**Background**
Warehouses that keep goods on movable racks want the rack brought to the picker. They need a low mobile robot that drives under a rack, lifts it, carries it through aisles shared with people, and turns it to face the picker.

**Goals**
- Carry 300 kg of rack and goods, with its centre of mass up to 900 mm above the floor and 30 mm off the middle.
- Lift the rack's feet at least 15 mm clear, within 5 s.
- Turn a laden rack half round within 4 s, and hold its heading while the robot turns beneath it, any number of times one way.
- Reach 1.3 m/s laden on the level, and take 5% ramps at up to 0.8 m/s.
- Stop within 1.4 m of detecting a person on any side, laden.
- Run 8 hours on a charge, and recharge unattended.
- Allow worn tyres to be changed without opening the drive.

**Constraints**
- Racks are up to 1,000 mm square, with the underside 315 mm above the floor and 860 mm clear between the legs both ways. The robot must be able to turn between them. Location codes are on the floor and at the middle of each rack's underside.
- Floors are dry concrete, with 8 mm steps and 25 mm joints.
- The robot may weigh 140 kg at most, for the goods lifts.
- The existing 48 V dock gives 20 A. Its plug is 60 × 20 mm, centred 70 mm above the floor, with two sprung pins 18 mm apart.
- Indoor use, dusty, 5 to 40 °C.
- ISO 3691-4 for driverless trucks applies.
- 300 robots a year. It is a middle-priced product: cost matters, but not above reliability.
- The maker is a general equipment builder with sheet-metal, welding, machining and assembly shops. Outside suppliers offer castings, forgings, mouldings, extrusions, gears, coatings, electronics and drives.

The designer's answer:

The rack settles the heights. Its underside is at 315 mm, so I make the robot 285 mm high and give the lift 50 mm. It then drives in with 30 mm to spare and carries the feet 20 mm up. In plan I take 740 × 545 mm over the contact edges, with cut corners. The farthest point sweeps a circle of 778 mm, inside the 860 mm between the legs.

**Grip from a load that comes and goes**

Two driven wheels on the lift axis let the robot turn on the spot, and castors carry the corners. A rigid frame on six wheels would lift a driven tyre at the first step. Sprung wheels fail on the numbers: laden, I want about 700 N on each tyre, but two such springs push 1,400 N and the empty robot weighs only 125 × 9.81 = 1,226 N. They would raise it off its castors.

So each driven wheel shares a rocker with a front castor. The pivot lies 125 mm ahead of the axle and 107 mm behind the castor's swivel. The body stands on the two pivots and the rear castors, and the levers put about a third of any load on the tyres.

The pivot's place is a compromise. Nearer the wheel it gives more grip but lets a tall rack pitch the body forward. In a 1.1 m/s² stop, the rack asks 300 × 1.1 × (0.90 − 0.07) = 274 N m about the pivots, the body about 11 more, and a load 30 mm forward another 88: some 373 N m. At 125 mm, the load and roughly 100 kg of body hold 400 × 9.81 × 0.125 = 490 N m. At 60 mm they would hold 235. A 1.45 m/s² stop would ask 463 N m and leave only about 5% in hand. Beyond the limit, a rubber buffer meets each rocker's tail at 2.5°, and the front bulkhead stops it at 3.3°.

Both rockers swing on one 36 mm bar welded through the side walls, with 25 mm journals. The 1.4 kN from castor and tyre acts about 49 mm outboard of the journal's shoulder, which gives 45 MPa there, or 63 when a stop throws all the weight on the pivots. The shoulder is drawn without a radius, so its fatigue is still to be worked out.

A 5% ramp needs 425 × 9.81 × 0.05 = 208 N, and I allow 100 N for castor drag. That is 12 N m per wheel. A 400 W servo of 1.27 N m through a 16:1 planetary gearbox gives 19 N m, and 3,000 rpm gives 1.5 m/s on a 156 mm wheel. The gearbox's own bearings carry the wheel. The 1 N m brakes hold 2 × 1 × 16 / 0.078 = 410 N. If the power fails, they and the castors' drag stop the laden robot at 510 / 425 = 1.2 m/s², which asks 299 + 12 + 88 = 399 N m about the pivots. Brakes of 1.5 N m would give 1.7 m/s² and ask 523, and a tall rack would pitch onto the buffers.

**A lift with a hole through it**

A camera must read the rack's code along the axis about which the table turns, so the middle has to stay open. A scissor blocks it, and arms 300 mm long starting 40 mm high would need about 24 kN to raise 3.2 kN. Four corner screws leave the middle free, but need a chain to keep step and want the corners that castors and lidars occupy. I choose one bought hollow ball screw, 100 × 10 mm with a 78 mm bore. A fixed post stands up through it with two cameras, one looking up and one down.

Load and carriage weigh about 3.2 kN. The screw asks 3,200 × 0.010 / (2π × 0.9) = 5.7 N m, or 0.14 N m at the motor after 40:1. At 2,880 rpm the table rises 12 mm/s. A 200 W motor of 0.64 N m is far more than this needs; I use it because the table has the same one. The price is that the hard stops must bear an estimated 39 kN if the drive's current limit fails. That they can isn't shown yet.

The nut should see only thrust. Four 25 mm posts and eight lined bushes take the tilting. Braking and an off-centre load make about 340 N m, and the bushes in each block are 42.5 mm apart, so each takes 2 kN, or 4 MPa on 25 × 20 mm.

The table turns on a crossed roller bearing, driven at 240:1. A 1 m square rack of 300 kg has about 50 kg m² of inertia. The rated 50 N m brings it to 70°/s in 1.2 s, so a half turn takes 3.8 s. No cable enters the table, so it can turn endlessly.

The table is 12 mm aluminium 6061 and weighs 11 kg. Steel of equal stiffness would weigh 22 kg and use most of the mass margin. If a stiff rack bears only on the table's ends, half the load acts 232 mm beyond the hub. Over the hub's width of 236 mm that is about 60 MPa, or 77 in a stop with the load 30 mm forward, against a yield of 240; the ends bend down some 2.6 mm.

**Seeing out from under a rack**

The deck lies at 212 mm and the table's underside at 270. Two lidars look out through that slit from opposite corners, each over 270°, so together they see all round; one at the front would leave the rear blind. Contact edges wrap both ends. A two-channel relay takes stop buttons, edges and scanner outputs, and picks the protective field by speed.

The battery is 51.2 V and 21 Ah, in the front bay; drives, boards and computer stand on a tray at the rear. Looms run along the outer faces of the side walls through rubber grommets. Wheel leads have a bow for the rockers, and the lift's leads hang in a loop for its 50 mm. The charging funnel catches the dock's plug 15 mm to either side and 5 mm high or low, and its contacts stay dead until the robot is docked.

**Made three hundred times a year**

The frame is laser-cut steel, mostly 5 and 6 mm, welded in jigs. A cast frame would need large tooling for 300 a year. Welding pulls plates out of true, so the two 15 mm lift bearers are milled afterwards, and the rockers' gearbox pilots are bored after welding. Gears are hobbed from 42CrMo4. End skirts and side panels are folded 1.5 mm steel. The corner covers carry a button recess, a light window and screw bosses, which sheet can't give in one piece, so they are moulded in ABS. Each shape serves two diagonal corners, so its tool makes 600 a year.

Rockers, lift unit, tray and end modules are built on the bench. The frame takes the two code cameras, converter and contactors first, then the rockers, then the lift unit from above, then charge port, tray and battery, and last ends, sides, deck and table. The deck lifts off over the lidars, which keep their setting. The battery comes out only after table and deck, which I accept because it charges in place.

**Against the brief**

- Load of 300 kg, 900 mm high and 30 mm off the middle: met on the level in the drives' controlled stop at 1.1 m/s², with 30% in hand against pitching. If the power fails, the brakes and castor drag give 1.2 m/s², which leaves 490 / 399, or 23%; to be tested with a tall rack and the strongest brakes supplied, as their rating is a minimum.
- Lift: met, 20 mm clear, or 17 where the table's ends bend, and 4.2 s for the full stroke.
- Half turn: met for an evenly loaded rack, 3.8 s at rated torque, with a peak of 100 N m in hand for friction. All 300 kg at the corners would make 150 kg m² and take 4.4 s at that peak: missed. Unless the buyer rules such racks out, the table's drive must be set to give about 130 N m plus friction, once its gears are shown to bear that. Endless turning: met; the heading holds if the robot turns at 70°/s or less.
- Speed: met, 1.5 m/s. Ramps: torque is met, but grip is to be tested. Steady climbing asks 308 / 1,400 = 0.22; starting on the ramp, with a tall load leaning off the tyres, raises that to an estimated 0.35. Going down, more than 0.96 m/s² would all but pitch a tall rack onto the buffers, so every stop from 0.8 m/s or less runs at 0.61, which keeps the 30%.
- Stopping: missed, and ISO 3691-4 with it, for want of a scanner. The distance itself would do: 0.18 m of response and 1.02 m of braking make 1.2 m, and from 0.8 m/s it is 0.10 + 0.52 = 0.62 m. That needs a friction of 425 × 1.1 / 1,400 = 0.33, and more in reverse, where the stop takes load off the tyres; to be tested, on worn tyres too. But the corners take a safety scanner only 50 mm across, and scanners with safety outputs aren't sold that small. So the corners must be rebuilt round a larger one on sale, its beam below 200 mm: above the deck it passes over someone lying on the floor. Down there the body blocks its view, so covers and frame need a slot at beam height along ends and sides; whether two scanners then still see all round must be checked.
- Contact edges: the robot docks at 0.03 m/s, where it runs on 4 mm; to be tested. At 0.1 m/s it would run on about 20 mm, more than the 10 mm of rubber, which can only partly squash.
- Eight hours: missed as the battery ages. A new one gives 51.2 × 21 / 125 W = 8.6 h if the average draw stays at 125 W, but worn to 80% it gives only 6.9 h. So it must be 25 Ah, about 2 kg heavier: worn to 80%, that gives 51.2 × 25 × 0.8 / 125 = 8.2 h. That is only 2% in hand, so the draw must be measured before the size is settled.
- Unattended charging: the plug fits, with docking to be tested. But the battery's 16 cells need up to 58 V: does the 48 V dock give that?
- Tyres: met. A side panel comes off with two deck screws, reached by an angled key under the table, and four low ones, then the wheel with eight M5.
- Rack height and turning room: met, 285 mm and 778 mm.
- Location codes: not shown. The lower camera sees only about 65 mm of floor through its hole, so the codes' size must be asked and reading tested.
- Steps: missed from rest when laden; with a run of 0.2 m/s I expect 8 mm to pass, to be tested. Halted at a step, it backs off and takes that run. In a 25 mm joint a 63 mm castor sinks only 2.6 mm: met on the move. Starting with both front castors in a joint, at about 780 N each, asks 2 × 780 × 0.43 = 670 N, more than I expect the tyres to grip: missed. I know no cheap cure; can the buyer fill the joints on laden routes?
- Mass: met, 125 kg, or 127 with the larger battery. The larger scanners must fit in the 13 kg left.
- Heat and dust: to be tested. There is no fan to draw dust in.
- Cost: not costed; the moulds are the main doubt.

**Next**

The model that follows has neither the larger scanners nor the larger battery yet. All five points hold up its release.

1. Pick the scanners, redraw their corners and slots, and check the view all round.
2. Measure the average draw, then settle the battery's size and find room for it.
3. Ask the buyer about the joints, the dock's voltage, the codes and racks heavy at the corners.
4. Test the stops with a tall rack, on the level and on ramps, then the docking and the run at steps.
5. Work out the pivot shoulder and the lift's hard stops.

design.py (build123d, millimetres) builds the pieces and their assembly, and ends with product, the parts list, where each made piece names the folder of its shop programs. Its other words: bodies: what moves as one, the first standing still; joins: how the copies of a body hold; joints: a tree, each at 0 in the pose drawn; stops: copies that meet at the end of a range; couples: gears, screws, belts and cables; rolls: how it runs on the floor; cables: drawn only; order: each copy with the way it comes from, and how far; show: about six seconds of the product at work; along: threaded on before the wire is fixed; bends: pressed aside as the other moves; carries: the load of its use; yearly: how many are made in a year; spec: the ratings, loads, sizes and flows of such a product; drives: what moves each axis; tools: tool points with their payload; unit: two parts of one bought reducer or screw. Part 1 of 5:

FILE: design.py
"""Low warehouse robot for 300 kg, with a table that lifts and turns. The camera end is -x, the robot's left side -y."""
import math
from functools import cache

from build123d import *


# ---------------------------------------------------------------- outline of body and table
GROUND = 28.5
HALF_L, HALF_W = 360, 262.5
CORNER_R, CORNER_ANGLE, END_FLAT = 60, 30, 108
COS, SIN = math.cos(math.radians(CORNER_ANGLE)), math.sin(math.radians(CORNER_ANGLE))
FACET = (HALF_W - CORNER_R - END_FLAT) / COS  # flat length of a cut corner
BLENDS = [(HALF_L - CORNER_R, END_FLAT), (HALF_L - CORNER_R - FACET * SIN, HALF_W - CORNER_R)]
FACET_START = (BLENDS[0][0] + CORNER_R * COS, BLENDS[0][1] + CORNER_R * SIN)
SIDES = (-1, 1)  # left, right; also front, rear
CORNERS = [(-1, -1), (-1, 1), (1, -1), (1, 1)]  # front left, front right, rear left, rear right

# ---------------------------------------------------------------- covers
SEAM_X, SEAM_Y, SEAM_Z, SEAM = 230, 96, 115, 0.4
COVER_TOP, RIM, RIM_EDGE = 209, 13, 1.5
SHEET, WALL, DRAFT = 1.5, 2.5, 0.6
INSIDE_R, ROOT_R = 1.5, 0.8  # where the walls of a moulding meet, and at the roots of its bosses and lips
EDGE_BREAK, SHEET_BREAK, SCREW_HOLE = 0.4, 0.2, 10  # cut edges that a hand meets are broken: on plate, on sheet, and not on holes up to this size
DECK_T, DECK_INSET = 3, 4.5
DECK_TOP = COVER_TOP + DECK_T
HANGER_X, HANGER_Y = 95, 217
END_DECK_SCREWS = [(x, s * y) for x, y in [(-335, 101), (284, 134)] for s in SIDES]
SIDE_DECK_SCREWS = [(k * HANGER_X, s * HANGER_Y) for s in SIDES for k in SIDES]  # these also hold the side panels
DECK_SCREWS = END_DECK_SCREWS + SIDE_DECK_SCREWS
EDGE_H, EDGE_OUT, EDGE_END, EDGE_SLOPE, EDGE_TAPER = 20, 10, 172, 18, 215  # contact edge
RIBBON_IN, RIBBON_OUT, RIBBON_TOP, RIBBON_END = 2, 5, 15.5, 225  # slot for its switch
RIBBON_LEAD, LEAD_HOLE = (46, 40), 6  # where its lead passes the skirt
TAB_L, TAB_W, TAB_HOLE, TAB_PITCH = 22, 44, 13.5, 24  # the end skirts' feet
TAB_U = {-1: 30, 1: 84}  # along the cut corner, clear of the castors
STUD_U, STUD_Z, LIP_Z = (20, 90), 104, 97  # the corner covers' lip and studs
RECESS_Z, RECESS_DEEP, RECESS_H, RECESS_FLOOR = 177, 7, 38, 32
WINDOW_U, WINDOW_L, WINDOW_H = 58, 108, 28
PANEL_DEEP = RECESS_DEEP + WALL
PANEL_SCREWS = [(u, z) for u in (4, 104) for z in (151.5, 201.5)]
PANEL_TAB_U, PANEL_TAB_W, PANEL_TAB_L, PANEL_TAB_PINS, PANEL_TAB_DEEP = 40, 50, 22.5, (25, 55), 24
PANEL_TAB_GAP, PANEL_TAB_SLOT = 2, (8, 5.6)  # the tabs pass clear under the top rails
STOP_U, SOCKET_U, SOCKET_PITCH, BUTTON_U = 89, 35, 27.5, (18, 52)
STOP_D, BUTTON_D = 16, 19  # standard panel barrels
HAND_SOCKET_FLANGE, HAND_SOCKET_BODY, HAND_SOCKET_BOLTS = (34, 16, 3), (18, 11, 14), 25  # XT60 for panels
LIGHT = [(2, 146), (2, 142), (10, 134), (67, 134), (76, 125), (125, 125), (136, 137), (136, 146)]
LENS_BEVEL, SCREEN_BEVEL = 1.5, 1.5
LENS_FLANGE, LENS_BOSS_DEEP = 1.5, 11
LIGHT_BOARD, LIGHT_BOARD_AT, LIGHT_BOARD_HOLES = (106, 18), (59, 136), [(-45, 4), (45, 4)]
BOSS_D, PILOT_D = 6.4, 2.3  # for 2.9 tapping screws
END_PANEL = {-1: (79, 98), 1: (71, 89)}  # half width and height of the lower edge
END_SCREW = {-1: (73, 115), 1: (77, 111)}
END_BOSS = 10
BEZEL_SCREWS, BEZEL_BOSS, BEZEL_BOSS_D, BEZEL_PILOT, BEZEL_RIB = [(s * 91, 190) for s in SIDES], 14, 7.6, 3.3, 1.3  # 3.9 tapping screws from within
CAMERA_Z, CAMERA_WINDOW, CAMERA_BEVEL, CAMERA_PITCH = 127, (82, 22), 4, 45
SCREEN_Z, SCREEN_FOOT, SCREEN_TILT, SCREEN_VIEW = 168, 127, 30, (109, 57)
POCKET_LOW, POCKET_HIGH, POCKET_BACK = 68, 88, 70  # half widths of the screen's recess
POCKET_BLEND = 8
POCKET_DEEP = (COVER_TOP - SCREEN_FOOT) * math.tan(math.radians(SCREEN_TILT))
PORT_Z, PORT_MOUTH, PORT_THROAT, PORT_CONTACT, PORT_SCREW = 70, (98, 36), (66, 26), 9, 26
PORT_TAPER, PORT_WELL, PORT_RIB, PORT_FIN, CONTACT_FLATS, CONTACT_HEAD = 15, 7, 2, (3, 16, 10), 12, 5
LIDARS, LIDAR_D, LIDAR_TOP, LIDAR_FOOT, LIDAR_FOOT_T, LIDAR_BOLTS = [(-242, 182), (259, -194)], 50, 260, 62, 4, 36
SIDE_SCREW_X, SIDE_SCREW_PITCH, SIDE_SCREW_Z = 127, 16, 35  # low button heads, as the sheet is too thin to countersink
LUG_L, LUG_H = 32, 11  # behind those screws; the rockers slide in over them
CLEAT_L, CLEAT_H, CLEAT_W, CLEAT_HOLE = 28, 20, 30, 20
HANGER_L, HANGER_W, RIB_X, RIB_LEG, RIB_Z = 52, 24, 84, 16, (38, 183)
HOUSING_X, HOUSING_W, HOUSING_CUT, HOUSING_R, HOUSING_TOP = (-213, 150), 178, 61, 32, 252
HOUSING_CLEATS = [(-1, 70), (1, 125)]  # end and y
SHROUD_X, SHROUD_W, SHROUD_R, SHROUD_Z, SHROUD_GAP = (-180, 129), 155, 97, (197, 265), 3
SHROUD_POSTS = [(x, s * y) for x, y in [(-135, 110), (100, 95)] for s in SIDES]

# ---------------------------------------------------------------- table
TABLE_Z, TABLE_T, TABLE_BORE, TABLE_BEVEL, PAD_T, PAD_INSET = 270, 12, 116, 8, 3, 10
PAD_DISC, PAD_GAP, PAD_NOTCH, PIN_PITCH = 250, 20, 70, 440
TABLE_BOLTS, TABLE_BOLT_N, TABLE_SINK, TABLE_SMALL = 215, 8, 8.5, 126
TABLE_SMALL_D, TABLE_SMALL_N = 4, 4
TABLE_DOWELS, TABLE_DOWEL_D, TABLE_DOWEL_HOLE, TABLE_DOWEL_DEEP = [(0, -80), (0, 80)], 6, 6.1, 7

# ---------------------------------------------------------------- welded frame
FLOOR_T, PLATE_T, SHELF_T, BEARER_T = 6, 5, 10, 15
FLOOR_TOP = GROUND + FLOOR_T
RAIL_Z, RAIL_INSET = COVER_TOP - PLATE_T, 14
WALL_Y, BAY_Y = 160, 117
BULKHEAD_X = {-1: -173, 1: 205}  # front faces
END_PLATE_X = {-1: -330, 1: 330}  # front faces
BEARER_X, BEARER_TOP, BEARER_PAD, BEARER_STEP = {-1: -55, 1: 67.5}, 120, 144, 2
BEARER_BOLT, BEARER_DOWEL, BEARER_DOWEL_D = 96, 72, 8
LEDGE_W, DRIVE_WINDOW, DRIVE_WINDOW_R = 23, (115, 192, 124, 192), 12
WELL_X, WELL_Y, GUARD_NOTCH = (-103, 92), 179, (205, 199)  # the floor is open for wheel and rocker; a guard closes the well astern
BLIND = {"bearer bolt": 16, "bearer dowel": 12, "base dowel": 9, "end screw": 28, "guide block": 20, "clip": 10, "ring gear": 14, "hub bolt": 21, "hub dowel": 10}  # depths of holes
CASTORS = [(-232, -200), (-232, 200), (285, -108), (285, 108)]
CASTOR_D, CASTOR_W, CASTOR_TRAIL, CASTOR_H, CASTOR_BOLTS, CASTOR_PLATE_T, CASTOR_ROOM = 63, 50, 18, 80, 66, 5, 116
SHELF_TOP = CASTOR_H + SHELF_T

# ---------------------------------------------------------------- wheel modules
WHEEL_D, WHEEL_W, WHEEL_Y, TREAD, TREAD_SIDE = 156, 38, 235, 8, 12
AXLE_Z = WHEEL_D / 2
WHEEL_WEB, WHEEL_PILOT, WHEEL_BOLTS, WHEEL_BOLT_N, WHEEL_RATIO = (25, 33), 56, 78, 8, 16
GEARBOX_PILOT, GEARBOX_BOLTS, GEARBOX_FLANGE, GEARBOX_FLANGE_T, GEARBOX_GAP = 96, 114.5, 104, 13, 14  # in-wheel gearbox
ROCKER_Y = WHEEL_Y - WHEEL_W / 2 - GEARBOX_GAP
# Each rocker is a bogie with a drive wheel behind its pivot and a front castor ahead of it, so that the tyres carry a third of any load.
# The body stands on the pivots and the rear castors; the pivots lie so far ahead that a tall rack does not pitch it in the safety stop.
ROCKER_T, ROCKER_BODY, ROCKER_BOSS, NECK_Z, NOSE_H = 12, 58, 29, (76, 116), 12
PIVOT_X, PIVOT_Z, PIVOT_D, PIVOT_BAR, PIVOT_SHOULDER, PIVOT_FLOAT = -125, 70, 25, 36, 168, 0.3
BUSH_OD, BUSH_PRESS, BUSH_FLANGE, BUSH_WALL, BUSH_L, RUNNING_FIT = 28, 0.06, 35, 1.5, 16.5, 0.03  # composite bushes to ISO 3547 on shafts f7
PIVOT_HUB_D, PIVOT_HUB_L, CASTOR_PLATE = 45, 35, 86
PIVOT_CAP_D, CAP_D, CAP_T, CAP_SCREW = 36, 32, 8, 12  # on the ends of the pivot axle, and on the guide posts
ROCKER_SWING, BUFFER_SWING = (-3.5, 3.3), 2.5  # nose down, nose up; where the rocker's tail meets its buffer, which stays clear at a ramp's foot
BUFFER_X, BUFFER_Y, BUFFER_D, BUFFER_H, BUFFER_PLATE, BUFFER_STUD = 79, 206, 20, 15, 2, 6
MOTOR, STATOR_L, BRAKE_L, ENCODER_L, MOTOR_PLUG = 60, {400: 76, 200: 59}, 28, 18, 14  # servo motors by watts

# ---------------------------------------------------------------- lift and rotation unit
STROKE, OVERTRAVEL, LEAD, SCREW_D, SCREW_BORE, SCREW_FOOT, SCREW_TOP = 50, 1.5, 10, 100, 78, 112, 253
THROAT, SLEEVE_D, SLEEVE_Z = 72, 76, (195, 260)  # the upper camera looks through
LIFT_BASE_T, LIFT_BASE_W, LIFT_SEAT, SLIP_DOWEL, GEAR_DOWEL = 12, 143, 3, 8.05, 5
LIFT_BASE_TOP = BEARER_TOP + LIFT_BASE_T
FOOT_BEARING = dict(bore=80, od=165, width=22, race=124, inner=97, outer=148, holes=10, thread=5)
TABLE_BEARING = dict(bore=130, od=205, width=25.4, race=168, inner=145, outer=190, holes=12, thread=8)
FOOT_SINK = 5.4
FOOT_BEARING_Z = LIFT_BASE_TOP - LIFT_SEAT
LIFT_GEAR_Z, LIFT_GEAR_H, LIFT_GEAR_WEB = FOOT_BEARING_Z + FOOT_BEARING["width"], 13, 5
SCREW_Z = LIFT_GEAR_Z + LIFT_GEAR_WEB
MODULE, BACKLASH, LIFT_TEETH, TABLE_TEETH = 2, 0.15, (96, 24), (120, 20)
LIFT_REDUCER, TABLE_REDUCER, REDUCER_H = 10, 40, {10: 82, 40: 104}
REDUCER_PILOT, REDUCER_BOLTS, SHAFT_D, SHAFT_SHOULDER, SHAFT_L, KEY_W, KEY_L, KEY_Z = 50, 70, 14, 6, 40, 5, 25, 23
LIFT_PINION_ANGLE, LIFT_CENTRES, TABLE_CENTRES = -20, MODULE * sum(LIFT_TEETH) / 2, MODULE * sum(TABLE_TEETH) / 2
LIFT_PINION = (LIFT_CENTRES * math.cos(math.radians(LIFT_PINION_ANGLE)), LIFT_CENTRES * math.sin(math.radians(LIFT_PINION_ANGLE)))
TABLE_PINION = (-TABLE_CENTRES, 0)
END_WASHER = (5.3, 20, 4)
PINION_HUB, LIFT_PINION_L, TABLE_PINION_L = 26, (25, 39), (13, 35)  # where the teeth begin and end
LIFT_PLATE_Z, LIFT_PLATE_T, NUT_L, NUT_FLANGE, NUT_FLANGE_T = 198, 12, 30, 164, 12
LIFT_PLATE_TOP = LIFT_PLATE_Z + LIFT_PLATE_T
RELIEF = (160, 208, 1)  # keeps the plate off the turning ring
HUB_Z, HUB_D, HUB_HOLLOW, HUB_MOUTH, HUB_THROAT_Z = LIFT_PLATE_TOP + TABLE_BEARING["width"], 236, 172, 100, 256
HUB_RELIEF = (2, 3)  # the pinion's teeth run clear of the rim
HUB_BOLT_ANGLE, HUB_SINK, RING_BOLT_ANGLE, RING_SINK = 7.5, 14, 30, 12
RING_Z, RING_H, RING_BOLTS, RING_BOLT_N, HOME_R, HOME_ANGLE = 218, 20, 219, 8, 110, 135
HOME_THREAD, HOME_PITCH, HOME_GAP, HOME_HOLE, HOME_DEEP = 5, 0.5, 0.8, 8, 5
POST_X, POST_Y, POST_D, POST_SEAT, POST_BUSH_L = 66, 124, 25, 3, 20
POST_TOP = LIFT_PLATE_Z + STROKE + OVERTRAVEL
GUIDE_L, GUIDE_W, GUIDE_CUT, GUIDE_BOLTS, GUIDE_SINK = 176, 38, (16, 12), (-34, -12, 12, 34), 2
GUIDE_H = LIFT_PLATE_Z - LIFT_BASE_TOP - OVERTRAVEL
LIMIT_TRIP, LIMIT_GAP, LIMIT_NOTCH = 0.5, 1.5, (20, 4, 10.5)  # the sensors drop out so far beyond the working stroke
LIMITS = [(-15, LIFT_PLATE_Z - LIMIT_NOTCH[2] - LIMIT_TRIP), (15, LIFT_PLATE_Z - GUIDE_H + STROKE + LIMIT_TRIP)]  # x and z: lower, upper
P_CLIP_W, P_CLIP_T, P_CLIP_LINER, P_CLIP_BEND, P_CLIP_HOLE, P_CLIP_WIDE = 12, 0.8, 1.5, 1.5, 5.3, 14.4
P_CLIP_REACH, P_CLIP_LINING = 7.5, {12: (5.93, 289), 16: (7, 294), 22: (8.4, 301)}  # from the bundle to the screw; by the bundle's size, the rubber's straight and arc
LIFT_CLIP_D = 12  # for the leads that ride the lift
PLATE_CLIP, BLOCK_CLIP, WALL_CLIP = (-112, -45), (-112, 160), (-136, 160)  # their screws: x and y, y and z, x and z

# ---------------------------------------------------------------- electrics
BATTERY_X, BATTERY_W, BATTERY_Z, BATTERY_EAR = (-320, -183), 230, (36, 201), 20
BATTERY_BOLTS = [(x, s * 127.5) for x in (-295, -205) for s in SIDES]
BREAKER_Z, BREAKER_WELL = 168, (14, 60, 36)
TRAY_X, TRAY_T, TRAY_W, TRAY_TOP, TRAY_L = 200, 3, 145, 200, 122
TRAY_BOLTS = [(264, -122), (264, 122), (232, -70), (232, 70), (312, 0)]
TRAY_GROMMETS, FOOT_GROMMET, GROMMET_HOLE = (118, 148, 178), (276, 0), 20
DRIVE, DRIVE_Y, DRIVE_Z, DRIVE_BOLTS = (120, 96, 34), 79, 148, (80, 60)
BOARD, BOARD_T, BOARD_Y, BOARD_HOLES, BOARD_LIFT = (112, 86), 1.6, 76, (102, 76), 12
POWER_PLUGS = {"battery": (0, 30), "bus": (-37.5, -34), "dock": (-12.5, -12), "hand": (12.5, -20), "converter": (37.5, -12), "precharge": (-35, 17.5)}
CONTROL_PLUGS = {"supply": (-49, -16), "safety": (-49, 16), "battery": (49, 20), "drives": (49, 0), "computer": (49, -20), "contactor": (36, 35),
                 **{f"light {corner}": (-34 + 18 * k, 35) for k, corner in enumerate((1, 3, 2, 4))},
                 **{name: (-35 + 14 * k, -35) for k, name in enumerate(("brakes", "release", "home", "restart", "pilot", "power"))}}
LIGHT_PLUG = (-34, -3)
COMPUTER, COMPUTER_AT, SAFETY_RELAY, SAFETY_RELAY_AT = (70, 100, 34), (285, 66), (70, 100, 34), (285, -66)
CONVERTER, CONVERTER_BOLTS, CONVERTER_X = (46, 110, 30), 124, 178
CONTACTOR_X, CONTACTOR_Z, CONTACTOR_BOLTS, RESISTOR = (126, 176), 80, 54, (66, 66, 22)  # behind the wheel guards: the contactors left, the resistor right
SPEAKER, SPEAKER_X, SPEAKER_BOLTS = (44, 90, 30), 236, (224, 37)
CODE_CAMERA, CODE_CAMERA_Z, CODE_POST_T, CODE_POST_TOP, CODE_POST_BOLTS = (29, 40), (75, 205), 3, 208, (32, 46)
LOOM_CLIP_D, LOOM_CLIP_X, LOOM_CLIP_Z = (22, 16), (-85, 40), 146  # the left loom and the right; the screws of their clips
LOOM_Y, LOOM_Z, LIFT_LEADS_AT = 189, 164, (-147, 186)  # the looms pass bulkheads and guards here, the lift's leads the left wall
LOOM_GROMMET, LIFT_GROMMET, GROMMET_LIP, GROMMET_RIM = (35, 28, 42), (25, 19, 31), 2.2, 0.8  # hole, bore, flange
TRIM_T, TRIM_DEEP, TRAY_TRIM_L = 1.5, 5, 102  # rubber channel on the edges that leads pass

CLEAR = {3: 3.4, 4: 4.5, 5: 5.5, 6: 6.6, 8: 9, 12: 13.5}  # clearance holes
COUNTERBORE, SUNK_HEAD = {6: 11, 8: 15}, {3: 6.72, 4: 8.96, 5: 11.2, 12: 26.88}  # ISO 4762, ISO 10642
CLINCH = {3: (4.2, 6.3, 1.5), 4: (5.4, 7.9, 2), 5: (6.4, 8.7, 2)}  # hole, body, height
PITCH = {3: 0.5, 4: 0.7, 5: 0.8, 6: 1, 8: 1.25, 12: 1.75}
ON_FLOOR = (Align.CENTER, Align.CENTER, Align.MIN)
HANGING = (Align.CENTER, Align.CENTER, Align.MAX)
UP, DOWN, AHEAD, ASTERN, LEFT, RIGHT = (0, 0, 1), (0, 0, -1), (-1, 0, 0), (1, 0, 0), (0, -1, 0), (0, 1, 0)
UNDERSIDE = Plane((0, 0, 0), x_dir=ASTERN, z_dir=DOWN)
SIDE_FACE = Plane((0, 0, 0), x_dir=AHEAD, z_dir=RIGHT)


# ================================================================ shared sketches and places
def ring(circle, count, start=0, centre=(0, 0)):
    """Points evenly spaced on a bolt circle."""
    angles = [math.radians(start + 360 * k / count) for k in range(count)]
    return [(centre[0] + circle / 2 * math.cos(a), centre[1] + circle / 2 * math.sin(a)) for a in angles]


def square(dx, dy, centre=(0, 0)):
    return [(centre[0] + a * dx / 2, centre[1] + b * dy / 2) for a, b in CORNERS]


def mirrored(half):
    """A whole outline from its half on the +x side."""
    return [*half, *[(-x, y) for x, y in reversed(half)]]


def on_facet(u, deep, end=1, side=1):
    """The point u along a cut corner and so deep behind its skin."""
    return (end * (FACET_START[0] - u * SIN - deep * COS), side * (FACET_START[1] + u * COS - deep * SIN))


def facet_plane(end, side):
    """X along a cut corner, Y up from the floor, Z outward."""
    return Plane((*on_facet(0, 0, end, side), 0), x_dir=(-side * SIN, end * COS, 0), z_dir=(end * COS, side * SIN, 0))


def end_plane(end):
    """X across an end, Y up from the floor, Z outward."""
    return Plane((end * HALF_L, 0, 0), x_dir=(0, end, 0), z_dir=(end, 0, 0))


def sharp(sketch):
    """The corners of an outline that are not blended yet."""
    ends = [(e @ t, e % t) for e in sketch.edges() for t in (0, 1)]
    ways = [(v, [way for at, way in ends if (at - Vector(v)).length < 1e-4]) for v in sketch.vertices()]
    return [v for v, w in ways if len(w) == 2 and w[0].cross(w[1]).length > 0.02]


def drill(points, d, depth=None, plane=Plane.XY):
    """Plain holes, and tapped ones at their major diameter, from the plane downward; right through if no depth is given."""
    with Locations(*[plane.location * Pos(*p) for p in points]):
        if depth:
            Cylinder(d / 2, depth, align=HANGING, mode=Mode.SUBTRACT)
        else:
            Hole(d / 2)


def countersink(points, thread, plane):
    """Holes for ISO 10642 heads."""
    with Locations(*[plane.location * Pos(*p) for p in points]):
        CounterSinkHole(CLEAR[thread] / 2, SUNK_HEAD[thread] / 2, counter_sink_angle=90)


def lead_in(d, z, centre=(0, 0), size=0.5, below=False):
    """Chamfer at the upper mouth of a bore, or at its lower."""
    with Locations(Pos(*centre, z) * Rot(180 * below, 0, 0)):
        Cone(d / 2, d / 2 + size, size, align=HANGING, mode=Mode.SUBTRACT)


def creases(part):
    """Each sharp edge of a piece, with the normals of the two faces that meet in it."""
    meeting = {}
    for face in part.faces():
        for edge in face.edges():
            meeting.setdefault(edge, []).append(face.normal_at(edge @ 0.5))
    return {edge: normals for edge, normals in meeting.items() if normals[0].get_angle(normals[-1]) > 10}


def cut_rim(edges):
    return [edge for edge in edges if not edge.is_closed or 2 * edge.radius > SCREW_HOLE]


def break_edges(plate):
    """Chamfers a flat plate's outline and windows on both faces."""
    chamfer(cut_rim(plate.edges().filter_by(Plane.XY)), EDGE_BREAK)


def brushed(blank):
    """A sheet piece with its cut edges broken on both faces."""
    with BuildPart() as piece:
        add(blank)
        chamfer([edge for edge in cut_rim(creases(piece.part)) if abs(edge.length - SHEET) > 0.001], SHEET_BREAK)
    return piece.part


def turned(profile):
    """The half section (radius, z) of a round piece, ready to revolve."""
    with BuildSketch(Plane.XZ) as section:
        Polygon(*profile, align=None)
    return section.sketch


def angle(foot, upright, t, plane):
    """Section of a sheet bent square: the heel at the origin, legs along X and Y, inside radius t."""
    with BuildSketch(plane) as section:
        Polygon((0, 0), (foot, 0), (foot, t), (t, t), (t, upright), (0, upright), align=None)
        fillet(section.vertices().sort_by_distance((0, 0, 0))[0], 2 * t)
        fillet(section.vertices().sort_by_distance((t, t, 0))[0], t)
    return section.sketch


@cache
def plan(grow=0):
    """The body's outline, grown or inset."""
    (x0, y0), (x1, y1) = BLENDS
    with BuildSketch() as outline:
        Polygon(*mirrored([(x1, -y1), (x0, -y0), (x0, y0), (x1, y1)]), align=None)
        offset(amount=CORNER_R + grow)
    return outline.sketch


def keep(x0, x1, y0=-400, y1=400):
    """Trims the open sketch to a window."""
    with Locations((x0, y0)):
        Rectangle(x1 - x0, y1 - y0, align=(Align.MIN, Align.MIN), mode=Mode.INTERSECT)


def opening(x0, x1, y0, y1, radius=0):
    """Cuts a window out of the open sketch."""
    with Locations(((x0 + x1) / 2, (y0 + y1) / 2)):
        if radius:
            RectangleRounded(abs(x1 - x0), abs(y1 - y0), radius, mode=Mode.SUBTRACT)
        else:
            Rectangle(abs(x1 - x0), abs(y1 - y0), mode=Mode.SUBTRACT)


def shroud_plan(grow=0):
    with BuildSketch() as outline:
        with Locations((sum(SHROUD_X) / 2, 0)):
            RectangleRounded(SHROUD_X[1] - SHROUD_X[0] + 2 * grow, 2 * (SHROUD_W + grow), SHROUD_R + grow)
    return outline.sketch


def housing_plan(grow=0):
    front, rear = HOUSING_X
    half = [(rear, HOUSING_W), (front + HOUSING_CUT, HOUSING_W), (front, HOUSING_W - HOUSING_CUT)]
    with BuildSketch() as outline:
        Polygon(*half, *[(x, -y) for x, y in reversed(half)], align=None)
        offset(amount=-HOUSING_R, kind=Kind.INTERSECTION)
        offset(amount=HOUSING_R + grow)
    return outline.sketch


def toothed(teeth):
    """Involute spur gear of 20 degrees, a tooth on +x."""
    pressure, pitch = math.radians(20), MODULE * teeth / 2
    base, root, tip = pitch * math.cos(pressure), pitch - 1.25 * MODULE, pitch + MODULE

    def half_tooth(r):
        a = math.acos(min(base / r, 1))
        return (math.pi * MODULE / 2 - BACKLASH) / (2 * pitch) + math.tan(pressure) - pressure - math.tan(a) + a

    def polar(r, a):
        return (r * math.cos(a), r * math.sin(a))

    low, step = max(base, root), 2 * math.pi / teeth
    radii = [low + (tip - low) * k for k in (0, 0.4, 1)]
    edges = []
    for a in [k * step for k in range(teeth)]:
        for way in SIDES:
            edges.append(Edge.make_three_point_arc(*[polar(r, a + way * half_tooth(r)) for r in radii]))
            if low > root:
                edges.append(Edge.make_line(*[polar(r, a + way * half_tooth(low)) for r in (root, low)]))
        edges.append(Edge.make_line(*[polar(tip, a + way * half_tooth(tip)) for way in SIDES]))
        edges.append(Edge.make_line(polar(root, a + half_tooth(low)), polar(root, a + step - half_tooth(low))))
    with BuildSketch() as outline:
        add(Face(Wire(edges)))
    return outline.sketch


CASTOR_HOLES = [p for centre in CASTORS for p in square(CASTOR_BOLTS, CASTOR_BOLTS, centre)]
TAB_HOLES = {end: [*[on_facet(TAB_U[end] + k * TAB_PITCH / 2, TAB_HOLE, end, s) for s in SIDES for k in SIDES],
                   *[(end * (HALF_L - TAB_HOLE), k * TAB_PITCH / 2) for k in SIDES]] for end in SIDES}
LUG_HOLES = [(k * SIDE_SCREW_PITCH / 2, SIDE_SCREW_Z) for k in SIDES]
SIDE_SKIRT_HOLES = [(end * SIDE_SCREW_X + x, z) for end in SIDES for x, z in LUG_HOLES]
SKIRT_HOLES = TAB_HOLES[-1] + TAB_HOLES[1]
LIDAR_HOLES = [p for centre in LIDARS for p in ring(2 * LIDAR_BOLTS, 4, 0, centre)]
PANEL_PIN_HOLES = [on_facet(u, PANEL_TAB_DEEP, *corner) for corner in CORNERS for u in PANEL_TAB_PINS]
HOUSING_HEELS = [(end, HOUSING_X[end > 0] - end * SHEET, s * y) for end, y in HOUSING_CLEATS for s in SIDES]
HOUSING_HOLES = [(x - end * CLEAT_HOLE, y) for end, x, y in HOUSING_HEELS]
LIFT_BASE_BOLTS = [(x, s * BEARER_BOLT) for x in BEARER_X.values() for s in SIDES]
LIFT_BASE_DOWELS = [(BEARER_X[1], s * BEARER_DOWEL) for s in SIDES]
POSTS = square(2 * POST_X, 2 * POST_Y)
GUIDE_HOLES = [(x, s * POST_Y) for s in SIDES for x in GUIDE_BOLTS]
HOME_AT = ring(2 * HOME_R, 1, HOME_ANGLE)
CONVERTER_HOLES = [(CONVERTER_X, k * CONVERTER_BOLTS / 2) for k in SIDES]
CONTACTOR_HOLES = [(x, CONTACTOR_Z + k * CONTACTOR_BOLTS / 2) for x in CONTACTOR_X for k in SIDES]
SPEAKER_HOLES = [(SPEAKER_BOLTS[0], s * SPEAKER_BOLTS[1]) for s in SIDES]
CODE_POST_HOLES = [(x, 0) for x in CODE_POST_BOLTS]
CODE_CAMERA_HOLES = [(k * 10, z + way * 20) for z, way in zip(CODE_CAMERA_Z, (1, -1)) for k in SIDES]
DRIVE_HOLES = [p for s in SIDES for p in square(*DRIVE_BOLTS, (s * DRIVE_Y, DRIVE_Z))]
BOARD_POSTS = [p for s in SIDES for p in square(*BOARD_HOLES, (s * BOARD_Y, DRIVE_Z))]
UNIT_BOLTS = (44, 44)  # under the computer and the safety relay
UNIT_HOLES = [p for centre in (SAFETY_RELAY_AT, COMPUTER_AT) for p in square(*UNIT_BOLTS, centre)]
HAND_SOCKET_HOLES = [(k * HAND_SOCKET_BOLTS / 2 - SOCKET_U, RECESS_Z) for k in SIDES]
LOOM_CLIP_HOLES = [(x, LOOM_CLIP_Z) for x in LOOM_CLIP_X]
BUFFERS = [(BUFFER_X, s * BUFFER_Y) for s in SIDES]


# ================================================================ covers
CORNER_PLAN = Plane(facet_plane(1, 1).to_local_coords(Vector(0, 0, 0)), x_dir=(-SIN, 0, COS), z_dir=(0, 1, 0))
LEAN = math.tan(math.radians(DRAFT))
ROOF = Plane((0, COVER_TOP, 0), z_dir=(0, 1, -LEAN))  # a moulded cover's rim, with its draft
CEILING = Plane((0, COVER_TOP - WALL, 0), z_dir=(0, 1, LEAN))
BACK = Plane.XY.offset(-WALL)  # the hidden face of its front wall


def inside_corners(part, *planes):
    """The sharp inside corners of a moulding that lie on these planes."""
    def lies_on(edge, plane):
        return all(abs(plane.to_local_coords(edge @ t).Z) < 0.001 for t in (0, 0.4, 1))

    return [edge for edge, (first, second) in creases(part).items() if any(lies_on(edge, plane) for plane in planes) and part.is_inside(edge @ 0.5 + (first - second) * 0.1)]


def corner_form(grow, z0, z1, beyond=0):
    """The body's outline between two seams, as a solid in the corner's own axes."""
    with BuildPart() as form:
        with BuildSketch(CORNER_PLAN.offset(z0)):
            add(plan(grow))
            keep(SEAM_X + SEAM / 2 - beyond, 400, SEAM_Y + SEAM / 2 - beyond)
        extrude(amount=z1 - z0)
    return form.part


def recess(grow=0):
    """The channel across a corner, in which the buttons lie."""
    slope = (RECESS_H - RECESS_FLOOR) / 2 / RECESS_DEEP
    mouth = RECESS_H / 2 + grow * math.hypot(1, slope)
    with BuildPart() as channel:
        with BuildSketch(Plane.YZ) as section:
            Polygon(*[(RECESS_Z + y, z) for y, z in mirrored([(mouth - slope * (RECESS_DEEP + grow), -RECESS_DEEP - grow), (mouth + slope, 1)])], align=None)
            fillet(section.vertices().group_by(Axis.Y)[0], INSIDE_R + grow)
        extrude(amount=300, both=True)
    return channel.part


def light_outline(grow=0):
    with BuildSketch() as outline:
        Polygon(*LIGHT, align=None)
        fillet(outline.vertices(), 2)
        if grow:
            offset(amount=grow)
    return outline.sketch


def corner_skin(beyond=0):
    """A corner cover's outside, before it is hollowed."""
    with BuildPart() as skin:
        with BuildSketch(CORNER_PLAN.offset(SEAM_Z + SEAM / 2)):
            add(plan())
        extrude(amount=COVER_TOP - SEAM_Z - SEAM / 2)
        chamfer(skin.faces().sort_by(Axis.Y)[-1].edges(), RIM_EDGE)
        add(corner_form(5, 0, 300, beyond), mode=Mode.INTERSECT)
        add(recess(), mode=Mode.SUBTRACT)
    return skin.part


@cache
def make_stop_corner_cover():
    """Front left and rear right."""
    with BuildPart() as room:
        with BuildSketch(CORNER_PLAN):
            add(plan(-WALL))
        extrude(amount=300)
        split(bisect_by=CEILING, keep=Keep.BOTTOM)
        fillet(room.faces().filter_by(CEILING).edges(), INSIDE_R)
        add(corner_form(0, 0, 300, 5), mode=Mode.INTERSECT)
        add(recess(WALL), mode=Mode.SUBTRACT)
        channel = room.faces().filter_by(lambda face: abs(face.center().Y - RECESS_Z) < RECESS_H / 2 + WALL and face.bounding_box().size.Y < RECESS_H)
        fillet([edge for edge in channel.edges() if channel.edges().count(edge) == 1], INSIDE_R)
        add(corner_form(-RIM, 0, 300, 5))
    with BuildPart() as cover:
        add(corner_skin())
        split(bisect_by=ROOF, keep=Keep.BOTTOM)
        add(room.part, mode=Mode.SUBTRACT)
        with BuildSketch(Plane.XY.offset(-SHEET)):  # lip behind the skirt
            with Locations((FACET / 2, LIP_Z)):
                RectangleRounded(FACET - 10, SEAM_Z + WALL - LIP_Z, 1, align=(Align.CENTER, Align.MIN))
        extrude(amount=-WALL)
        fillet(inside_corners(cover.part, BACK), ROOT_R)
        fillet(inside_corners(cover.part, Plane.XY.offset(-SHEET)), SEAM)  # the skirt's edge lies a seam's width off
        drill([(u, STUD_Z) for u in STUD_U], 6)
        with BuildSketch(Plane.XY.offset(-PANEL_DEEP)):  # bosses for the button panel
            with Locations(*PANEL_SCREWS):
                Circle(BOSS_D / 2 - 0.2)
        extrude(amount=RECESS_DEEP + 0.5, taper=-1)
        drill(PANEL_SCREWS, PILOT_D, RECESS_DEEP, Plane.XY.offset(-WALL))
        with BuildSketch(Plane.XY.offset(1)):
            with Locations((WINDOW_U, RECESS_Z)):
                RectangleRounded(WINDOW_L, WINDOW_H, 3)
            add(light_outline())
        extrude(amount=-20, mode=Mode.SUBTRACT)
    return cover.part


@cache
def make_lidar_corner_cover():
    """Front right and rear left."""
    with BuildPart() as cover:
        add(mirror(make_stop_corner_cover(), Plane.YZ, mode=Mode.PRIVATE))
    return cover.part


LENS_BOSSES = [(LIGHT_BOARD_AT[0] + u, LIGHT_BOARD_AT[1] + z) for u, z in LIGHT_BOARD_HOLES]


@cache
def make_stop_corner_lens():
    with BuildPart() as flange:  # bonded behind the cover
        extrude(light_outline(LENS_FLANGE), -30)
        add(corner_form(-WALL, 0, 300), mode=Mode.INTERSECT)
    with BuildPart() as lens:
        extrude(light_outline(-0.2), -30)
        add(corner_form(0, 0, 300), mode=Mode.INTERSECT)
        front = lens.faces().filter_by(lambda face: face.normal_at().Z > 0.5)
        chamfer([edge for edge in front.edges() if front.edges().count(edge) == 1], LENS_BEVEL)
        add(flange.part)
        add(corner_form(-WALL - LENS_FLANGE, 0, 300), mode=Mode.SUBTRACT)
        with BuildSketch(Plane.XY.offset(-LENS_BOSS_DEEP)):  # bosses for the light board
            with Locations(*LENS_BOSSES):
                Circle(BOSS_D / 2 - 0.2)
        extrude(amount=LENS_BOSS_DEEP - WALL - 1, taper=-1)
        drill(LENS_BOSSES, PILOT_D, LENS_BOSS_DEEP, Plane.XY.offset(-WALL - LENS_FLANGE))
    return lens.part


@cache
def make_lidar_corner_lens():
    with BuildPart() as lens:
        add(mirror(make_stop_corner_lens(), Plane.YZ, mode=Mode.PRIVATE))
    return lens.part


def button_panel(hand, holes, socket=None):
    """The plate behind a corner's window; two pins in the top rail steady its tab, and leave it free in height."""
    low, high = PANEL_SCREWS[0][1] - 4, PANEL_SCREWS[-1][1] + 4
    top = RAIL_Z - PANEL_TAB_GAP
    notch = top - 3 * SHEET
    with BuildPart() as panel:
        with BuildSketch(Plane.XY.offset(-PANEL_DEEP)):
            with Locations((hand * WINDOW_U, low)):
                RectangleRounded(WINDOW_L + 12, high - low, 2, align=(Align.CENTER, Align.MIN))
            opening(hand * (PANEL_TAB_U - PANEL_TAB_W / 2 - 2), hand * (PANEL_TAB_U + PANEL_TAB_W / 2 + 2), notch, high + 1)
            if socket:
                with Locations((hand * SOCKET_U, RECESS_Z)):
                    Rectangle(*socket, mode=Mode.SUBTRACT)
        extrude(amount=-SHEET)
        for u, d in holes:
            drill([(hand * u, RECESS_Z)], d)
        drill([(hand * u, z) for u, z in PANEL_SCREWS], CLEAR[3])
        heel = Plane((hand * PANEL_TAB_U, top, -PANEL_DEEP), x_dir=(0, 0, -1), z_dir=(-1, 0, 0))
        extrude(angle(PANEL_TAB_L, top - notch + 1, SHEET, heel), PANEL_TAB_W / 2, both=True)
        with BuildSketch(Plane((0, top, 0), x_dir=(1, 0, 0), z_dir=(0, 1, 0))):
            with Locations(*[(hand * u, PANEL_TAB_DEEP) for u in PANEL_TAB_PINS]):
                SlotOverall(*PANEL_TAB_SLOT)
        extrude(amount=-SHEET, mode=Mode.SUBTRACT)
    return panel.part


def make_service_panel():
    return button_panel(1, [(STOP_U, STOP_D + 0.2), *[(SOCKET_U + k * SOCKET_PITCH / 2, CLEAR[3]) for k in SIDES]], socket=(16, 14))  # RJ45 to IEC 60603-7


def make_charge_panel():  # for charging by hand
    return button_panel(-1, [(-u, CLEAR[3]) for u, z in HAND_SOCKET_HOLES], socket=[size + 0.4 for size in HAND_SOCKET_BODY[:2]])


def make_power_panel():
    return button_panel(-1, [(BUTTON_U[0], BUTTON_D + 0.2)])


def make_restart_panel():
    return button_panel(1, [(STOP_U, STOP_D + 0.2), *[(u, BUTTON_D + 0.2) for u in BUTTON_U]])


def end_outline(end, grow=0):
    """The middle panel of an end, between the corner covers."""
    half, low = END_PANEL[end]
    with BuildSketch() as outline:
        Polygon(*mirrored([(half, low), (SEAM_Y - SEAM / 2, SEAM_Z), (SEAM_Y - SEAM / 2, COVER_TOP)]), align=None)
        if grow:
            offset(amount=grow, kind=Kind.INTERSECTION)
    return outline.sketch


def end_screws(end):
    return [(s * END_SCREW[end][0], END_SCREW[end][1]) for s in SIDES]


def end_panel(end):
    """Plate, rim and screw bosses, which the front panel and the screen bezel share."""
    with BuildPart() as rim:
        with BuildSketch(Plane.XZ.offset(-COVER_TOP)):
            Polygon(*mirrored([(SEAM_Y - SEAM / 2 - 0.2, -RIM), (SEAM_Y - SEAM / 2, -WALL)]), align=None)
        extrude(amount=2 * WALL, dir=(0, -1, 0))
        split(bisect_by=CEILING, keep=Keep.TOP)
    with BuildPart() as panel:
        extrude(end_outline(end), WALL, dir=DOWN)
        add(rim.part)
        chamfer(panel.edges().filter_by(Axis.X).group_by(Axis.Y)[-1].sort_by(Axis.Z)[-1], RIM_EDGE)
        with BuildSketch(Plane.XY.offset(-END_BOSS)):
            with Locations(*end_screws(end)):
                Circle(4)
        extrude(amount=END_BOSS - 1, taper=-1)
        fillet([edge for edge in inside_corners(panel.part, BACK) if edge.is_closed], ROOT_R)
        drill(end_screws(end), CLEAR[4])
    return panel.part


def camera_mouth(grow):
    """The bevel round the depth camera's window."""
    with BuildPart() as mouth:
        for z, wide in ((-CAMERA_BEVEL, grow), (0, grow + CAMERA_BEVEL)):
            with BuildSketch(Plane.XY.offset(z)):
                with Locations((0, CAMERA_Z)):
                    SlotOverall(CAMERA_WINDOW[0] + 2 * wide, CAMERA_WINDOW[1] + 2 * wide)
        loft(ruled=True)
    return mouth.part


def make_front_panel():
    with BuildPart() as panel:
        add(end_panel(-1))
        add(camera_mouth(WALL))
        fillet(inside_corners(panel.part, BACK), INSIDE_R)
        add(camera_mouth(0), mode=Mode.SUBTRACT)
        split(bisect_by=ROOF, keep=Keep.BOTTOM)
    return panel.part


TILT = math.radians(SCREEN_TILT)
SCREEN_FACE = Plane((0, SCREEN_FOOT, 0), x_dir=(1, 0, 0), z_dir=(0, math.sin(TILT), math.cos(TILT)))
SCREEN_UP = (SCREEN_Z - SCREEN_FOOT) / math.cos(TILT)  # along the tilted face, from its foot to the screen's middle


def screen_pocket(grow=0, top=COVER_TOP):
    """The wedge that is sunk into the rear for the tilted screen."""
    with BuildPart() as pocket:
        with Locations((0, top, 0)):
            Box(3 * SEAM_Y, 150, 120, align=(Align.CENTER, Align.MAX, Align.CENTER))
        split(bisect_by=SCREEN_FACE.offset(-grow), keep=Keep.TOP)
        for s in SIDES:
            foot = Vector(s * POCKET_LOW, SCREEN_FOOT, 0)
            inward = s * (Vector(s * POCKET_HIGH, COVER_TOP, 0) - foot).cross(Vector(s * POCKET_BACK, COVER_TOP, -POCKET_DEEP) - foot)
            split(bisect_by=Plane(foot, z_dir=inward).offset(-grow), keep=Keep.TOP)
        tilted = pocket.faces().filter_by(SCREEN_FACE)[0]
        fillet(tilted.edges().filter_by(Axis.X, reverse=True), POCKET_BLEND + grow)
        Box(2 * SEAM_Y - 1, 600, 200, align=HANGING, mode=Mode.INTERSECT)
    return pocket.part


def screen_bevel():
    with BuildPart() as bevel:
        with BuildSketch(SCREEN_FACE):
            with Locations((0, SCREEN_UP)):
                RectangleRounded(SCREEN_VIEW[0] + 2 * SCREEN_BEVEL, SCREEN_VIEW[1] / math.cos(TILT) + 2 * SCREEN_BEVEL, 1.5 + SCREEN_BEVEL)
        extrude(amount=-WALL, taper=45)
    return bevel.part


def make_screen_bezel():
    with BuildPart() as rim:
        add(screen_pocket(DECK_INSET + 2))
        split(bisect_by=CEILING, keep=Keep.TOP)
        with Locations((0, 0, -RIM + 1)):
            Box(400, 600, 200, align=HANGING, mode=Mode.INTERSECT)
    with BuildPart() as shell:
        add(screen_pocket(WALL))
        with Locations((0, 0, -WALL)):
            Box(400, 600, 200, align=HANGING, mode=Mode.INTERSECT)
    with BuildPart() as bezel:
        add(end_panel(1))
        add(shell.part)
        add(rim.part)
        fillet(inside_corners(bezel.part, BACK, CEILING), INSIDE_R)
        with BuildSketch(Plane.XY.offset(-BEZEL_BOSS)):  # upper bosses, each tied to the recess by a rib
            with Locations(*BEZEL_SCREWS):
                Circle(BEZEL_BOSS_D / 2)
        extrude(amount=BEZEL_BOSS - 1, taper=-DRAFT)
        with BuildSketch(Plane.XY.offset(2 - BEZEL_BOSS)):
            with Locations((0, BEZEL_SCREWS[0][1])):
                Rectangle(2 * BEZEL_SCREWS[1][0], BEZEL_RIB)
        extrude(amount=BEZEL_BOSS - 3, taper=-DRAFT)
        with BuildSketch(Plane.XY.offset(-BEZEL_BOSS)):
            with Locations(*BEZEL_SCREWS):
                Circle(BEZEL_PILOT / 2)
        extrude(amount=BEZEL_BOSS - 0.7 * WALL, taper=DRAFT, mode=Mode.SUBTRACT)
        add(screen_pocket(0, COVER_TOP + 5), mode=Mode.SUBTRACT)
        split(bisect_by=ROOF, keep=Keep.BOTTOM)
        with BuildSketch():
            with Locations((0, SCREEN_Z)):
                RectangleRounded(*SCREEN_VIEW, 1.5)
        extrude(amount=-80, mode=Mode.SUBTRACT)
        add(screen_bevel(), mode=Mode.SUBTRACT)
    return bezel.part


PORT_DEEP = HALF_L - END_PLATE_X[1] - PLATE_T


CONTACT_SEAT = WALL - PORT_DEEP - PORT_WELL
PORT_CONTACTS, PORT_SCREWS = [(s * PORT_CONTACT, 0) for s in SIDES], [(s * PORT_SCREW, 0) for s in SIDES]


def funnel_form(inset):
    """A taper that centres the dock's plug, and a straight throat that holds it so."""
    sections = ((inset - PORT_DEEP, PORT_THROAT, 2 * inset + 0.4, 0.4), (0.4 * inset - PORT_TAPER, PORT_THROAT, 2 * inset, 0), (0, PORT_MOUTH, 3 * inset, 0))
    with BuildPart() as form:
        for z, (wide, high), narrower, lower in sections:
            with BuildSketch(Plane.XY.offset(z)):
                RectangleRounded(wide - narrower, high - 2 * inset - lower, 4 - inset)
        loft(ruled=True)
    return form.part


def funnel_outside():
    with BuildPart() as outside:
        add(funnel_form(0))
        with BuildSketch(Plane.XY.offset(-PORT_DEEP)):  # cups for the contacts
            with Locations(*PORT_CONTACTS):
                RegularPolygon(CONTACT_FLATS / 2 + PORT_RIB + 0.2, 6, major_radius=False, rotation=30)
            Rectangle(2 * PORT_RIB, 9)
        extrude(amount=-PORT_WELL, taper=1)
        with BuildSketch(Plane.XY.offset(-PORT_DEEP)):  # fin between their lugs
            RectangleRounded(*PORT_FIN[:2], 1)
        extrude(amount=-PORT_WELL - PORT_FIN[2], taper=1)
    return outside.part


def make_charge_funnel():
    with BuildPart() as funnel:
        add(funnel_outside())
        add(funnel_form(WALL), mode=Mode.SUBTRACT)
        with BuildSketch(Plane.XY.offset(CONTACT_SEAT)):  # wells that key the contacts and keep a flat pad off both
            with Locations(*PORT_CONTACTS):
                RegularPolygon(CONTACT_FLATS / 2 + 0.1, 6, major_radius=False, rotation=30)
            SlotOverall(6, 1.8, rotation=90)
        extrude(amount=PORT_WELL + 1, taper=-1, mode=Mode.SUBTRACT)
        drill(PORT_CONTACTS, 6.2)
        drill(PORT_SCREWS, CLEAR[4])
    return funnel.part


CONTACT_PROFILE = [(0, -20), (2.4, -20), (3, -19.4), (3, 0), (7, 0), (7, CONTACT_HEAD - 1.5), (5.5, CONTACT_HEAD), (0, CONTACT_HEAD)]


@cache
def make_charge_contact():
    with BuildPart() as contact:
        revolve(turned(CONTACT_PROFILE), Axis.Z)  # M6 stud
        with BuildSketch():
            RegularPolygon(CONTACT_FLATS / 2, 6, major_radius=False)
        extrude(amount=30, both=True, mode=Mode.INTERSECT)
    return contact.part


def fold_foot(heel):
    """A tab of a skirt, folded in onto the floor plate between two bend reliefs."""
    with Locations(heel.location * Pos(0, 3 * SHEET)):
        Box(10, 20, TAB_W + 2 * SHEET, align=(Align.CENTER, Align.MAX, Align.CENTER), mode=Mode.SUBTRACT)
    extrude(angle(TAB_L, 4 * SHEET, SHEET, heel), TAB_W / 2, both=True)

def end_skirt(end):
    """The grey band round an end, drawn at +x. Its tongues carry the contact edge along the sides."""
    heels = [Plane((*on_facet(TAB_U[end], 0, 1, s), FLOOR_TOP), x_dir=(-COS, -s * SIN, 0), z_dir=(-s * SIN, COS, 0)) for s in SIDES]
    heels.append(Plane((HALF_L, 0, FLOOR_TOP), x_dir=(-1, 0, 0), z_dir=(0, 1, 0)))
    with BuildPart() as skirt:
        with BuildSketch(Plane.XY.offset(GROUND)):
            add(plan())
            add(plan(-SHEET), mode=Mode.SUBTRACT)
        extrude(amount=SEAM_Z - SEAM / 2 - GROUND)
        with BuildSketch(Plane.XZ):
            Polygon((EDGE_END, GROUND), (400, GROUND), (400, SEAM_Z), (SEAM_X + SEAM / 2, SEAM_Z), (SEAM_X + SEAM / 2, GROUND + EDGE_H), (EDGE_END + EDGE_SLOPE, GROUND + EDGE_H), align=None)
        extrude(amount=300, both=True, mode=Mode.INTERSECT)
        with BuildSketch(end_plane(1)):
            add(end_outline(end, SEAM))
            if end > 0:
                with Locations((0, PORT_Z - PORT_MOUTH[1] / 2 - SEAM)):
                    Rectangle(PORT_MOUTH[0] + 2 * SEAM, 2 * PORT_MOUTH[1], align=(Align.CENTER, Align.MIN))
        extrude(amount=5, both=True, mode=Mode.SUBTRACT)
        drill([RIBBON_LEAD], LEAD_HOLE, 5, end_plane(1))
        for heel in heels:
            fold_foot(heel)
        drill([(end * x, y) for x, y in TAB_HOLES[end]], CLINCH[5][0])
    return skirt.part


def make_front_skirt():
    return brushed(end_skirt(-1))


def make_rear_skirt():
    return brushed(end_skirt(1))


@cache
def make_contact_edge():
    with BuildPart() as edge:
        extrude(plan(EDGE_OUT), EDGE_H)
        fillet(edge.edges().filter_by(Plane.XY), EDGE_OUT - 0.5)
        with BuildSketch():  # the ends taper off along the sides
            nose = HALF_W + EDGE_OUT
            half = [(EDGE_END, HALF_W + 2.5), (EDGE_TAPER, nose - 0.05), (EDGE_TAPER + 5, nose + 1), (400, nose + 1)]
            Polygon(*[(x, -y) for x, y in half], *reversed(half), align=None)
            add(plan(), mode=Mode.SUBTRACT)
        extrude(amount=EDGE_H, mode=Mode.INTERSECT)
        with BuildSketch(Plane.XZ):
            Polygon((EDGE_END, 2), (EDGE_END + EDGE_SLOPE, EDGE_H + 2), (EDGE_END - 5, EDGE_H + 2), align=None)
        extrude(amount=300, both=True, mode=Mode.SUBTRACT)
        with BuildSketch():  # slot for the ribbon switch, open below
            add(plan(RIBBON_OUT))
            add(plan(RIBBON_IN), mode=Mode.SUBTRACT)
            keep(RIBBON_END, 400)
            with Locations((HALF_L, RIBBON_LEAD[0])):
                Rectangle(2 * RIBBON_IN + 1, LEAD_HOLE)
        extrude(amount=RIBBON_TOP, mode=Mode.SUBTRACT)
    return edge.part


def side_skirt_blank():
    end, tongue = SEAM_X - SEAM / 2, GROUND + EDGE_H + SEAM
    with BuildPart() as skirt:
        with BuildSketch(Plane.XZ):
            Polygon(*mirrored([(EDGE_END - 1, GROUND), (EDGE_END + EDGE_SLOPE - 0.6, tongue), (end, tongue), (end, SEAM_Z - SEAM / 2)]), align=None)
        extrude(amount=SHEET, dir=LEFT)
        drill(SIDE_SKIRT_HOLES, CLEAR[3], plane=SIDE_FACE)
    return skirt.part


@cache
def make_side_skirt():
    return brushed(side_skirt_blank())


def side_cover_blank():
    with BuildPart() as cover:
        heel = Plane((0, 0, COVER_TOP), x_dir=LEFT, z_dir=ASTERN)
        extrude(angle(RIM, COVER_TOP - SEAM_Z - SEAM / 2, SHEET, heel), SEAM_X - SEAM / 2, both=True)
    return cover.part


@cache
def make_side_cover():
    return brushed(side_cover_blank())


@cache
def make_cleat():  # spot welded inside the housing
    with BuildPart() as cleat:
        extrude(angle(CLEAT_L, CLEAT_H, SHEET, Plane.XZ), CLEAT_W / 2, both=True)
        drill([(CLEAT_HOLE, 0)], CLINCH[4][0])
    return cleat.part


@cache
def make_side_hanger():  # spot welded inside a side cover; it reaches under the top rail to a deck screw
    with BuildPart() as hanger:
        extrude(angle(HANGER_L, CLEAT_H, SHEET, Plane.XZ), HANGER_W / 2, both=True)
        drill([(HALF_W - SHEET - HANGER_Y, 0)], CLINCH[4][0])
    return hanger.part


@cache
def make_side_rib():  # spot welded across a side skirt and its cover, which then come off as one
    with BuildPart() as rib:
        extrude(angle(RIB_LEG, RIB_LEG, SHEET, Plane.XY), (RIB_Z[1] - RIB_Z[0]) / 2, both=True)
    return rib.part


def deck_blank():
    notch = [(HALF_L, POCKET_HIGH + DECK_INSET), (HALF_L - POCKET_DEEP - DECK_INSET, POCKET_BACK + DECK_INSET - 1.5)]
    with BuildPart() as deck:
        with BuildSketch() as flat:
            add(plan(-DECK_INSET))
            Polygon(*notch, *[(x, -y) for x, y in reversed(notch)], align=None, mode=Mode.SUBTRACT)
            fillet(sharp(flat), 3)
            add(shroud_plan(SHROUD_GAP), mode=Mode.SUBTRACT)
            with Locations(*LIDARS):  # the deck lifts off over the lidars, which keep their setting
                RectangleRounded(LIDAR_FOOT + 2, LIDAR_FOOT + 2, 6, rotation=45, mode=Mode.SUBTRACT)
        extrude(amount=DECK_T)
        drill(HOUSING_HOLES + DECK_SCREWS, CLEAR[4])
    return deck.part


def make_deck():
    with BuildPart() as deck:
        add(deck_blank())
        break_edges(deck)
        countersink(DECK_SCREWS, 4, Plane.XY.offset(DECK_T))
    return deck.part


def band(outline, height):
    """A strip rolled round an outline; its ends meet in a welded seam at the rear."""
    with BuildPart() as wall:
        with BuildSketch():
            add(outline())
            add(outline(-SHEET), mode=Mode.SUBTRACT)
            opening(0, 400, -0.25, 0.25)
        extrude(amount=height)
    return wall.part


def make_housing_wall():
    return band(housing_plan, HOUSING_TOP - SHEET - DECK_TOP)


def make_housing_lid():
    with BuildPart() as lid:
        with BuildSketch():
            add(housing_plan())
            add(shroud_plan(SHROUD_GAP), mode=Mode.SUBTRACT)
        extrude(amount=SHEET)
    return lid.part


def make_shroud_wall():
    return band(shroud_plan, SHROUD_Z[1] - SHROUD_Z[0])


def make_shroud_lid():
    with BuildPart() as lid:
        extrude(shroud_plan(), SHEET)
        drill([(0, 0)], HUB_D + 4)
        drill(SHROUD_POSTS, CLEAR[4])
    return lid.part


def table_blank():
    with BuildPart() as table:
        extrude(plan(), TABLE_T)
        drill([(0, 0)], TABLE_BORE)
    return table.part


def make_table():
    with BuildPart() as table:
        add(table_blank())
        break_edges(table)
        lead_in(TABLE_BORE, TABLE_T, size=TABLE_BEVEL)
        with Locations(*[(x, y, TABLE_T) for x, y in ring(TABLE_BOLTS, TABLE_BOLT_N)]):
            CounterBoreHole(CLEAR[8] / 2, COUNTERBORE[8] / 2, TABLE_SINK)
        for bolt in ring(TABLE_BOLTS, TABLE_BOLT_N):
            lead_in(COUNTERBORE[8], TABLE_T, bolt, EDGE_BREAK)
        drill(ring(TABLE_SMALL, TABLE_SMALL_N), TABLE_SMALL_D)
        drill(TABLE_DOWELS, TABLE_DOWEL_HOLE, TABLE_DOWEL_DEEP, UNDERSIDE)  # blind, from below
    return table.part


@cache
def make_grip_pad():
    with BuildPart() as pad:
        with BuildSketch() as flat:
            add(plan(-PAD_INSET))
            keep(PAD_GAP / 2, 400)
            Circle(PAD_DISC / 2, mode=Mode.SUBTRACT)
            with PolarLocations(PIN_PITCH / 2 + 100, 4):  # room for the four optional rack pins
                SlotCenterToCenter(200, PAD_NOTCH, mode=Mode.SUBTRACT)
            fillet(sharp(flat), 8)
        extrude(amount=PAD_T)
    return pad.part


# ================================================================ welded frame
def floor_blank():
    with BuildPart() as floor:
        with BuildSketch():
            add(plan(-2))
            for s in SIDES:
                opening(*WELL_X, s * WELL_Y, s * 300, 8)  # wheel and rocker
                with Locations((BUFFER_X + BUFFER_D, s * (BUFFER_Y - BUFFER_D))):  # the buffer stands here
                    RectangleRounded(3 * BUFFER_D, 3 * BUFFER_D, BUFFER_D / 2)
                opening(CASTORS[0][0] - 45, CASTORS[0][0] + 45, s * CASTORS[1][1], s * 300)
            with Locations(*square(2 * SIDE_SCREW_X, 2 * (HALF_W - SHEET))):  # the skirt lugs stand here
                Rectangle(LUG_L + 0.6, 2 * PLATE_T, mode=Mode.SUBTRACT)
            with Locations(*CASTORS):
                Circle(CASTOR_ROOM / 2, mode=Mode.SUBTRACT)
            Circle(17, mode=Mode.SUBTRACT)  # the floor camera looks through
            opening(BATTERY_X[0] + 25, BATTERY_X[1] - 20, -85, 85, 15)
            with Locations((SPEAKER_X + 2, 0)), GridLocations(0, 12, 1, 4):  # sound slots
                SlotOverall(28, 6, mode=Mode.SUBTRACT)
        extrude(amount=FLOOR_T)
        drill(SKIRT_HOLES, CLEAR[5])
    return floor.part


def make_floor_plate():
    with BuildPart() as floor:
        add(floor_blank())
        break_edges(floor)
        drill(CODE_POST_HOLES + CONVERTER_HOLES, 5)
        drill(BUFFERS, BUFFER_STUD)
        drill(SPEAKER_HOLES, CLEAR[6])
        countersink([(x, -y) for x, y in SKIRT_HOLES], 5, UNDERSIDE)
    return floor.part


@cache
def make_side_wall():
    front, rear = BULKHEAD_X[-1], BULKHEAD_X[1]
    with BuildPart() as wall:
        with BuildSketch(Plane.XZ):
            Polygon((front + PLATE_T, FLOOR_TOP), (rear, FLOOR_TOP), (rear, SHELF_TOP), (295, SHELF_TOP), (295, SHELF_TOP + 15), (222, RAIL_Z), (front, RAIL_Z),
                    (front, SHELF_TOP), (front + PLATE_T, SHELF_TOP), align=None)
            opening(-38, 52, FLOOR_TOP - 10, BEARER_TOP + 3, 8)  # wheel motor
            opening(*DRIVE_WINDOW, DRIVE_WINDOW_R)  # leads of the drives
            with Locations(*LIMITS):
                SlotCenterToCenter(4, 8.4, rotation=90, mode=Mode.SUBTRACT)
        extrude(amount=PLATE_T / 2, both=True)
        drill([(PIVOT_X, PIVOT_Z)], PIVOT_BAR + 0.2, plane=Plane.XZ)
        drill([LIFT_LEADS_AT], LIFT_GROMMET[0], plane=Plane.XZ)
        drill(CONTACTOR_HOLES + LOOM_CLIP_HOLES + [WALL_CLIP], 5, plane=Plane.XZ)
    return wall.part
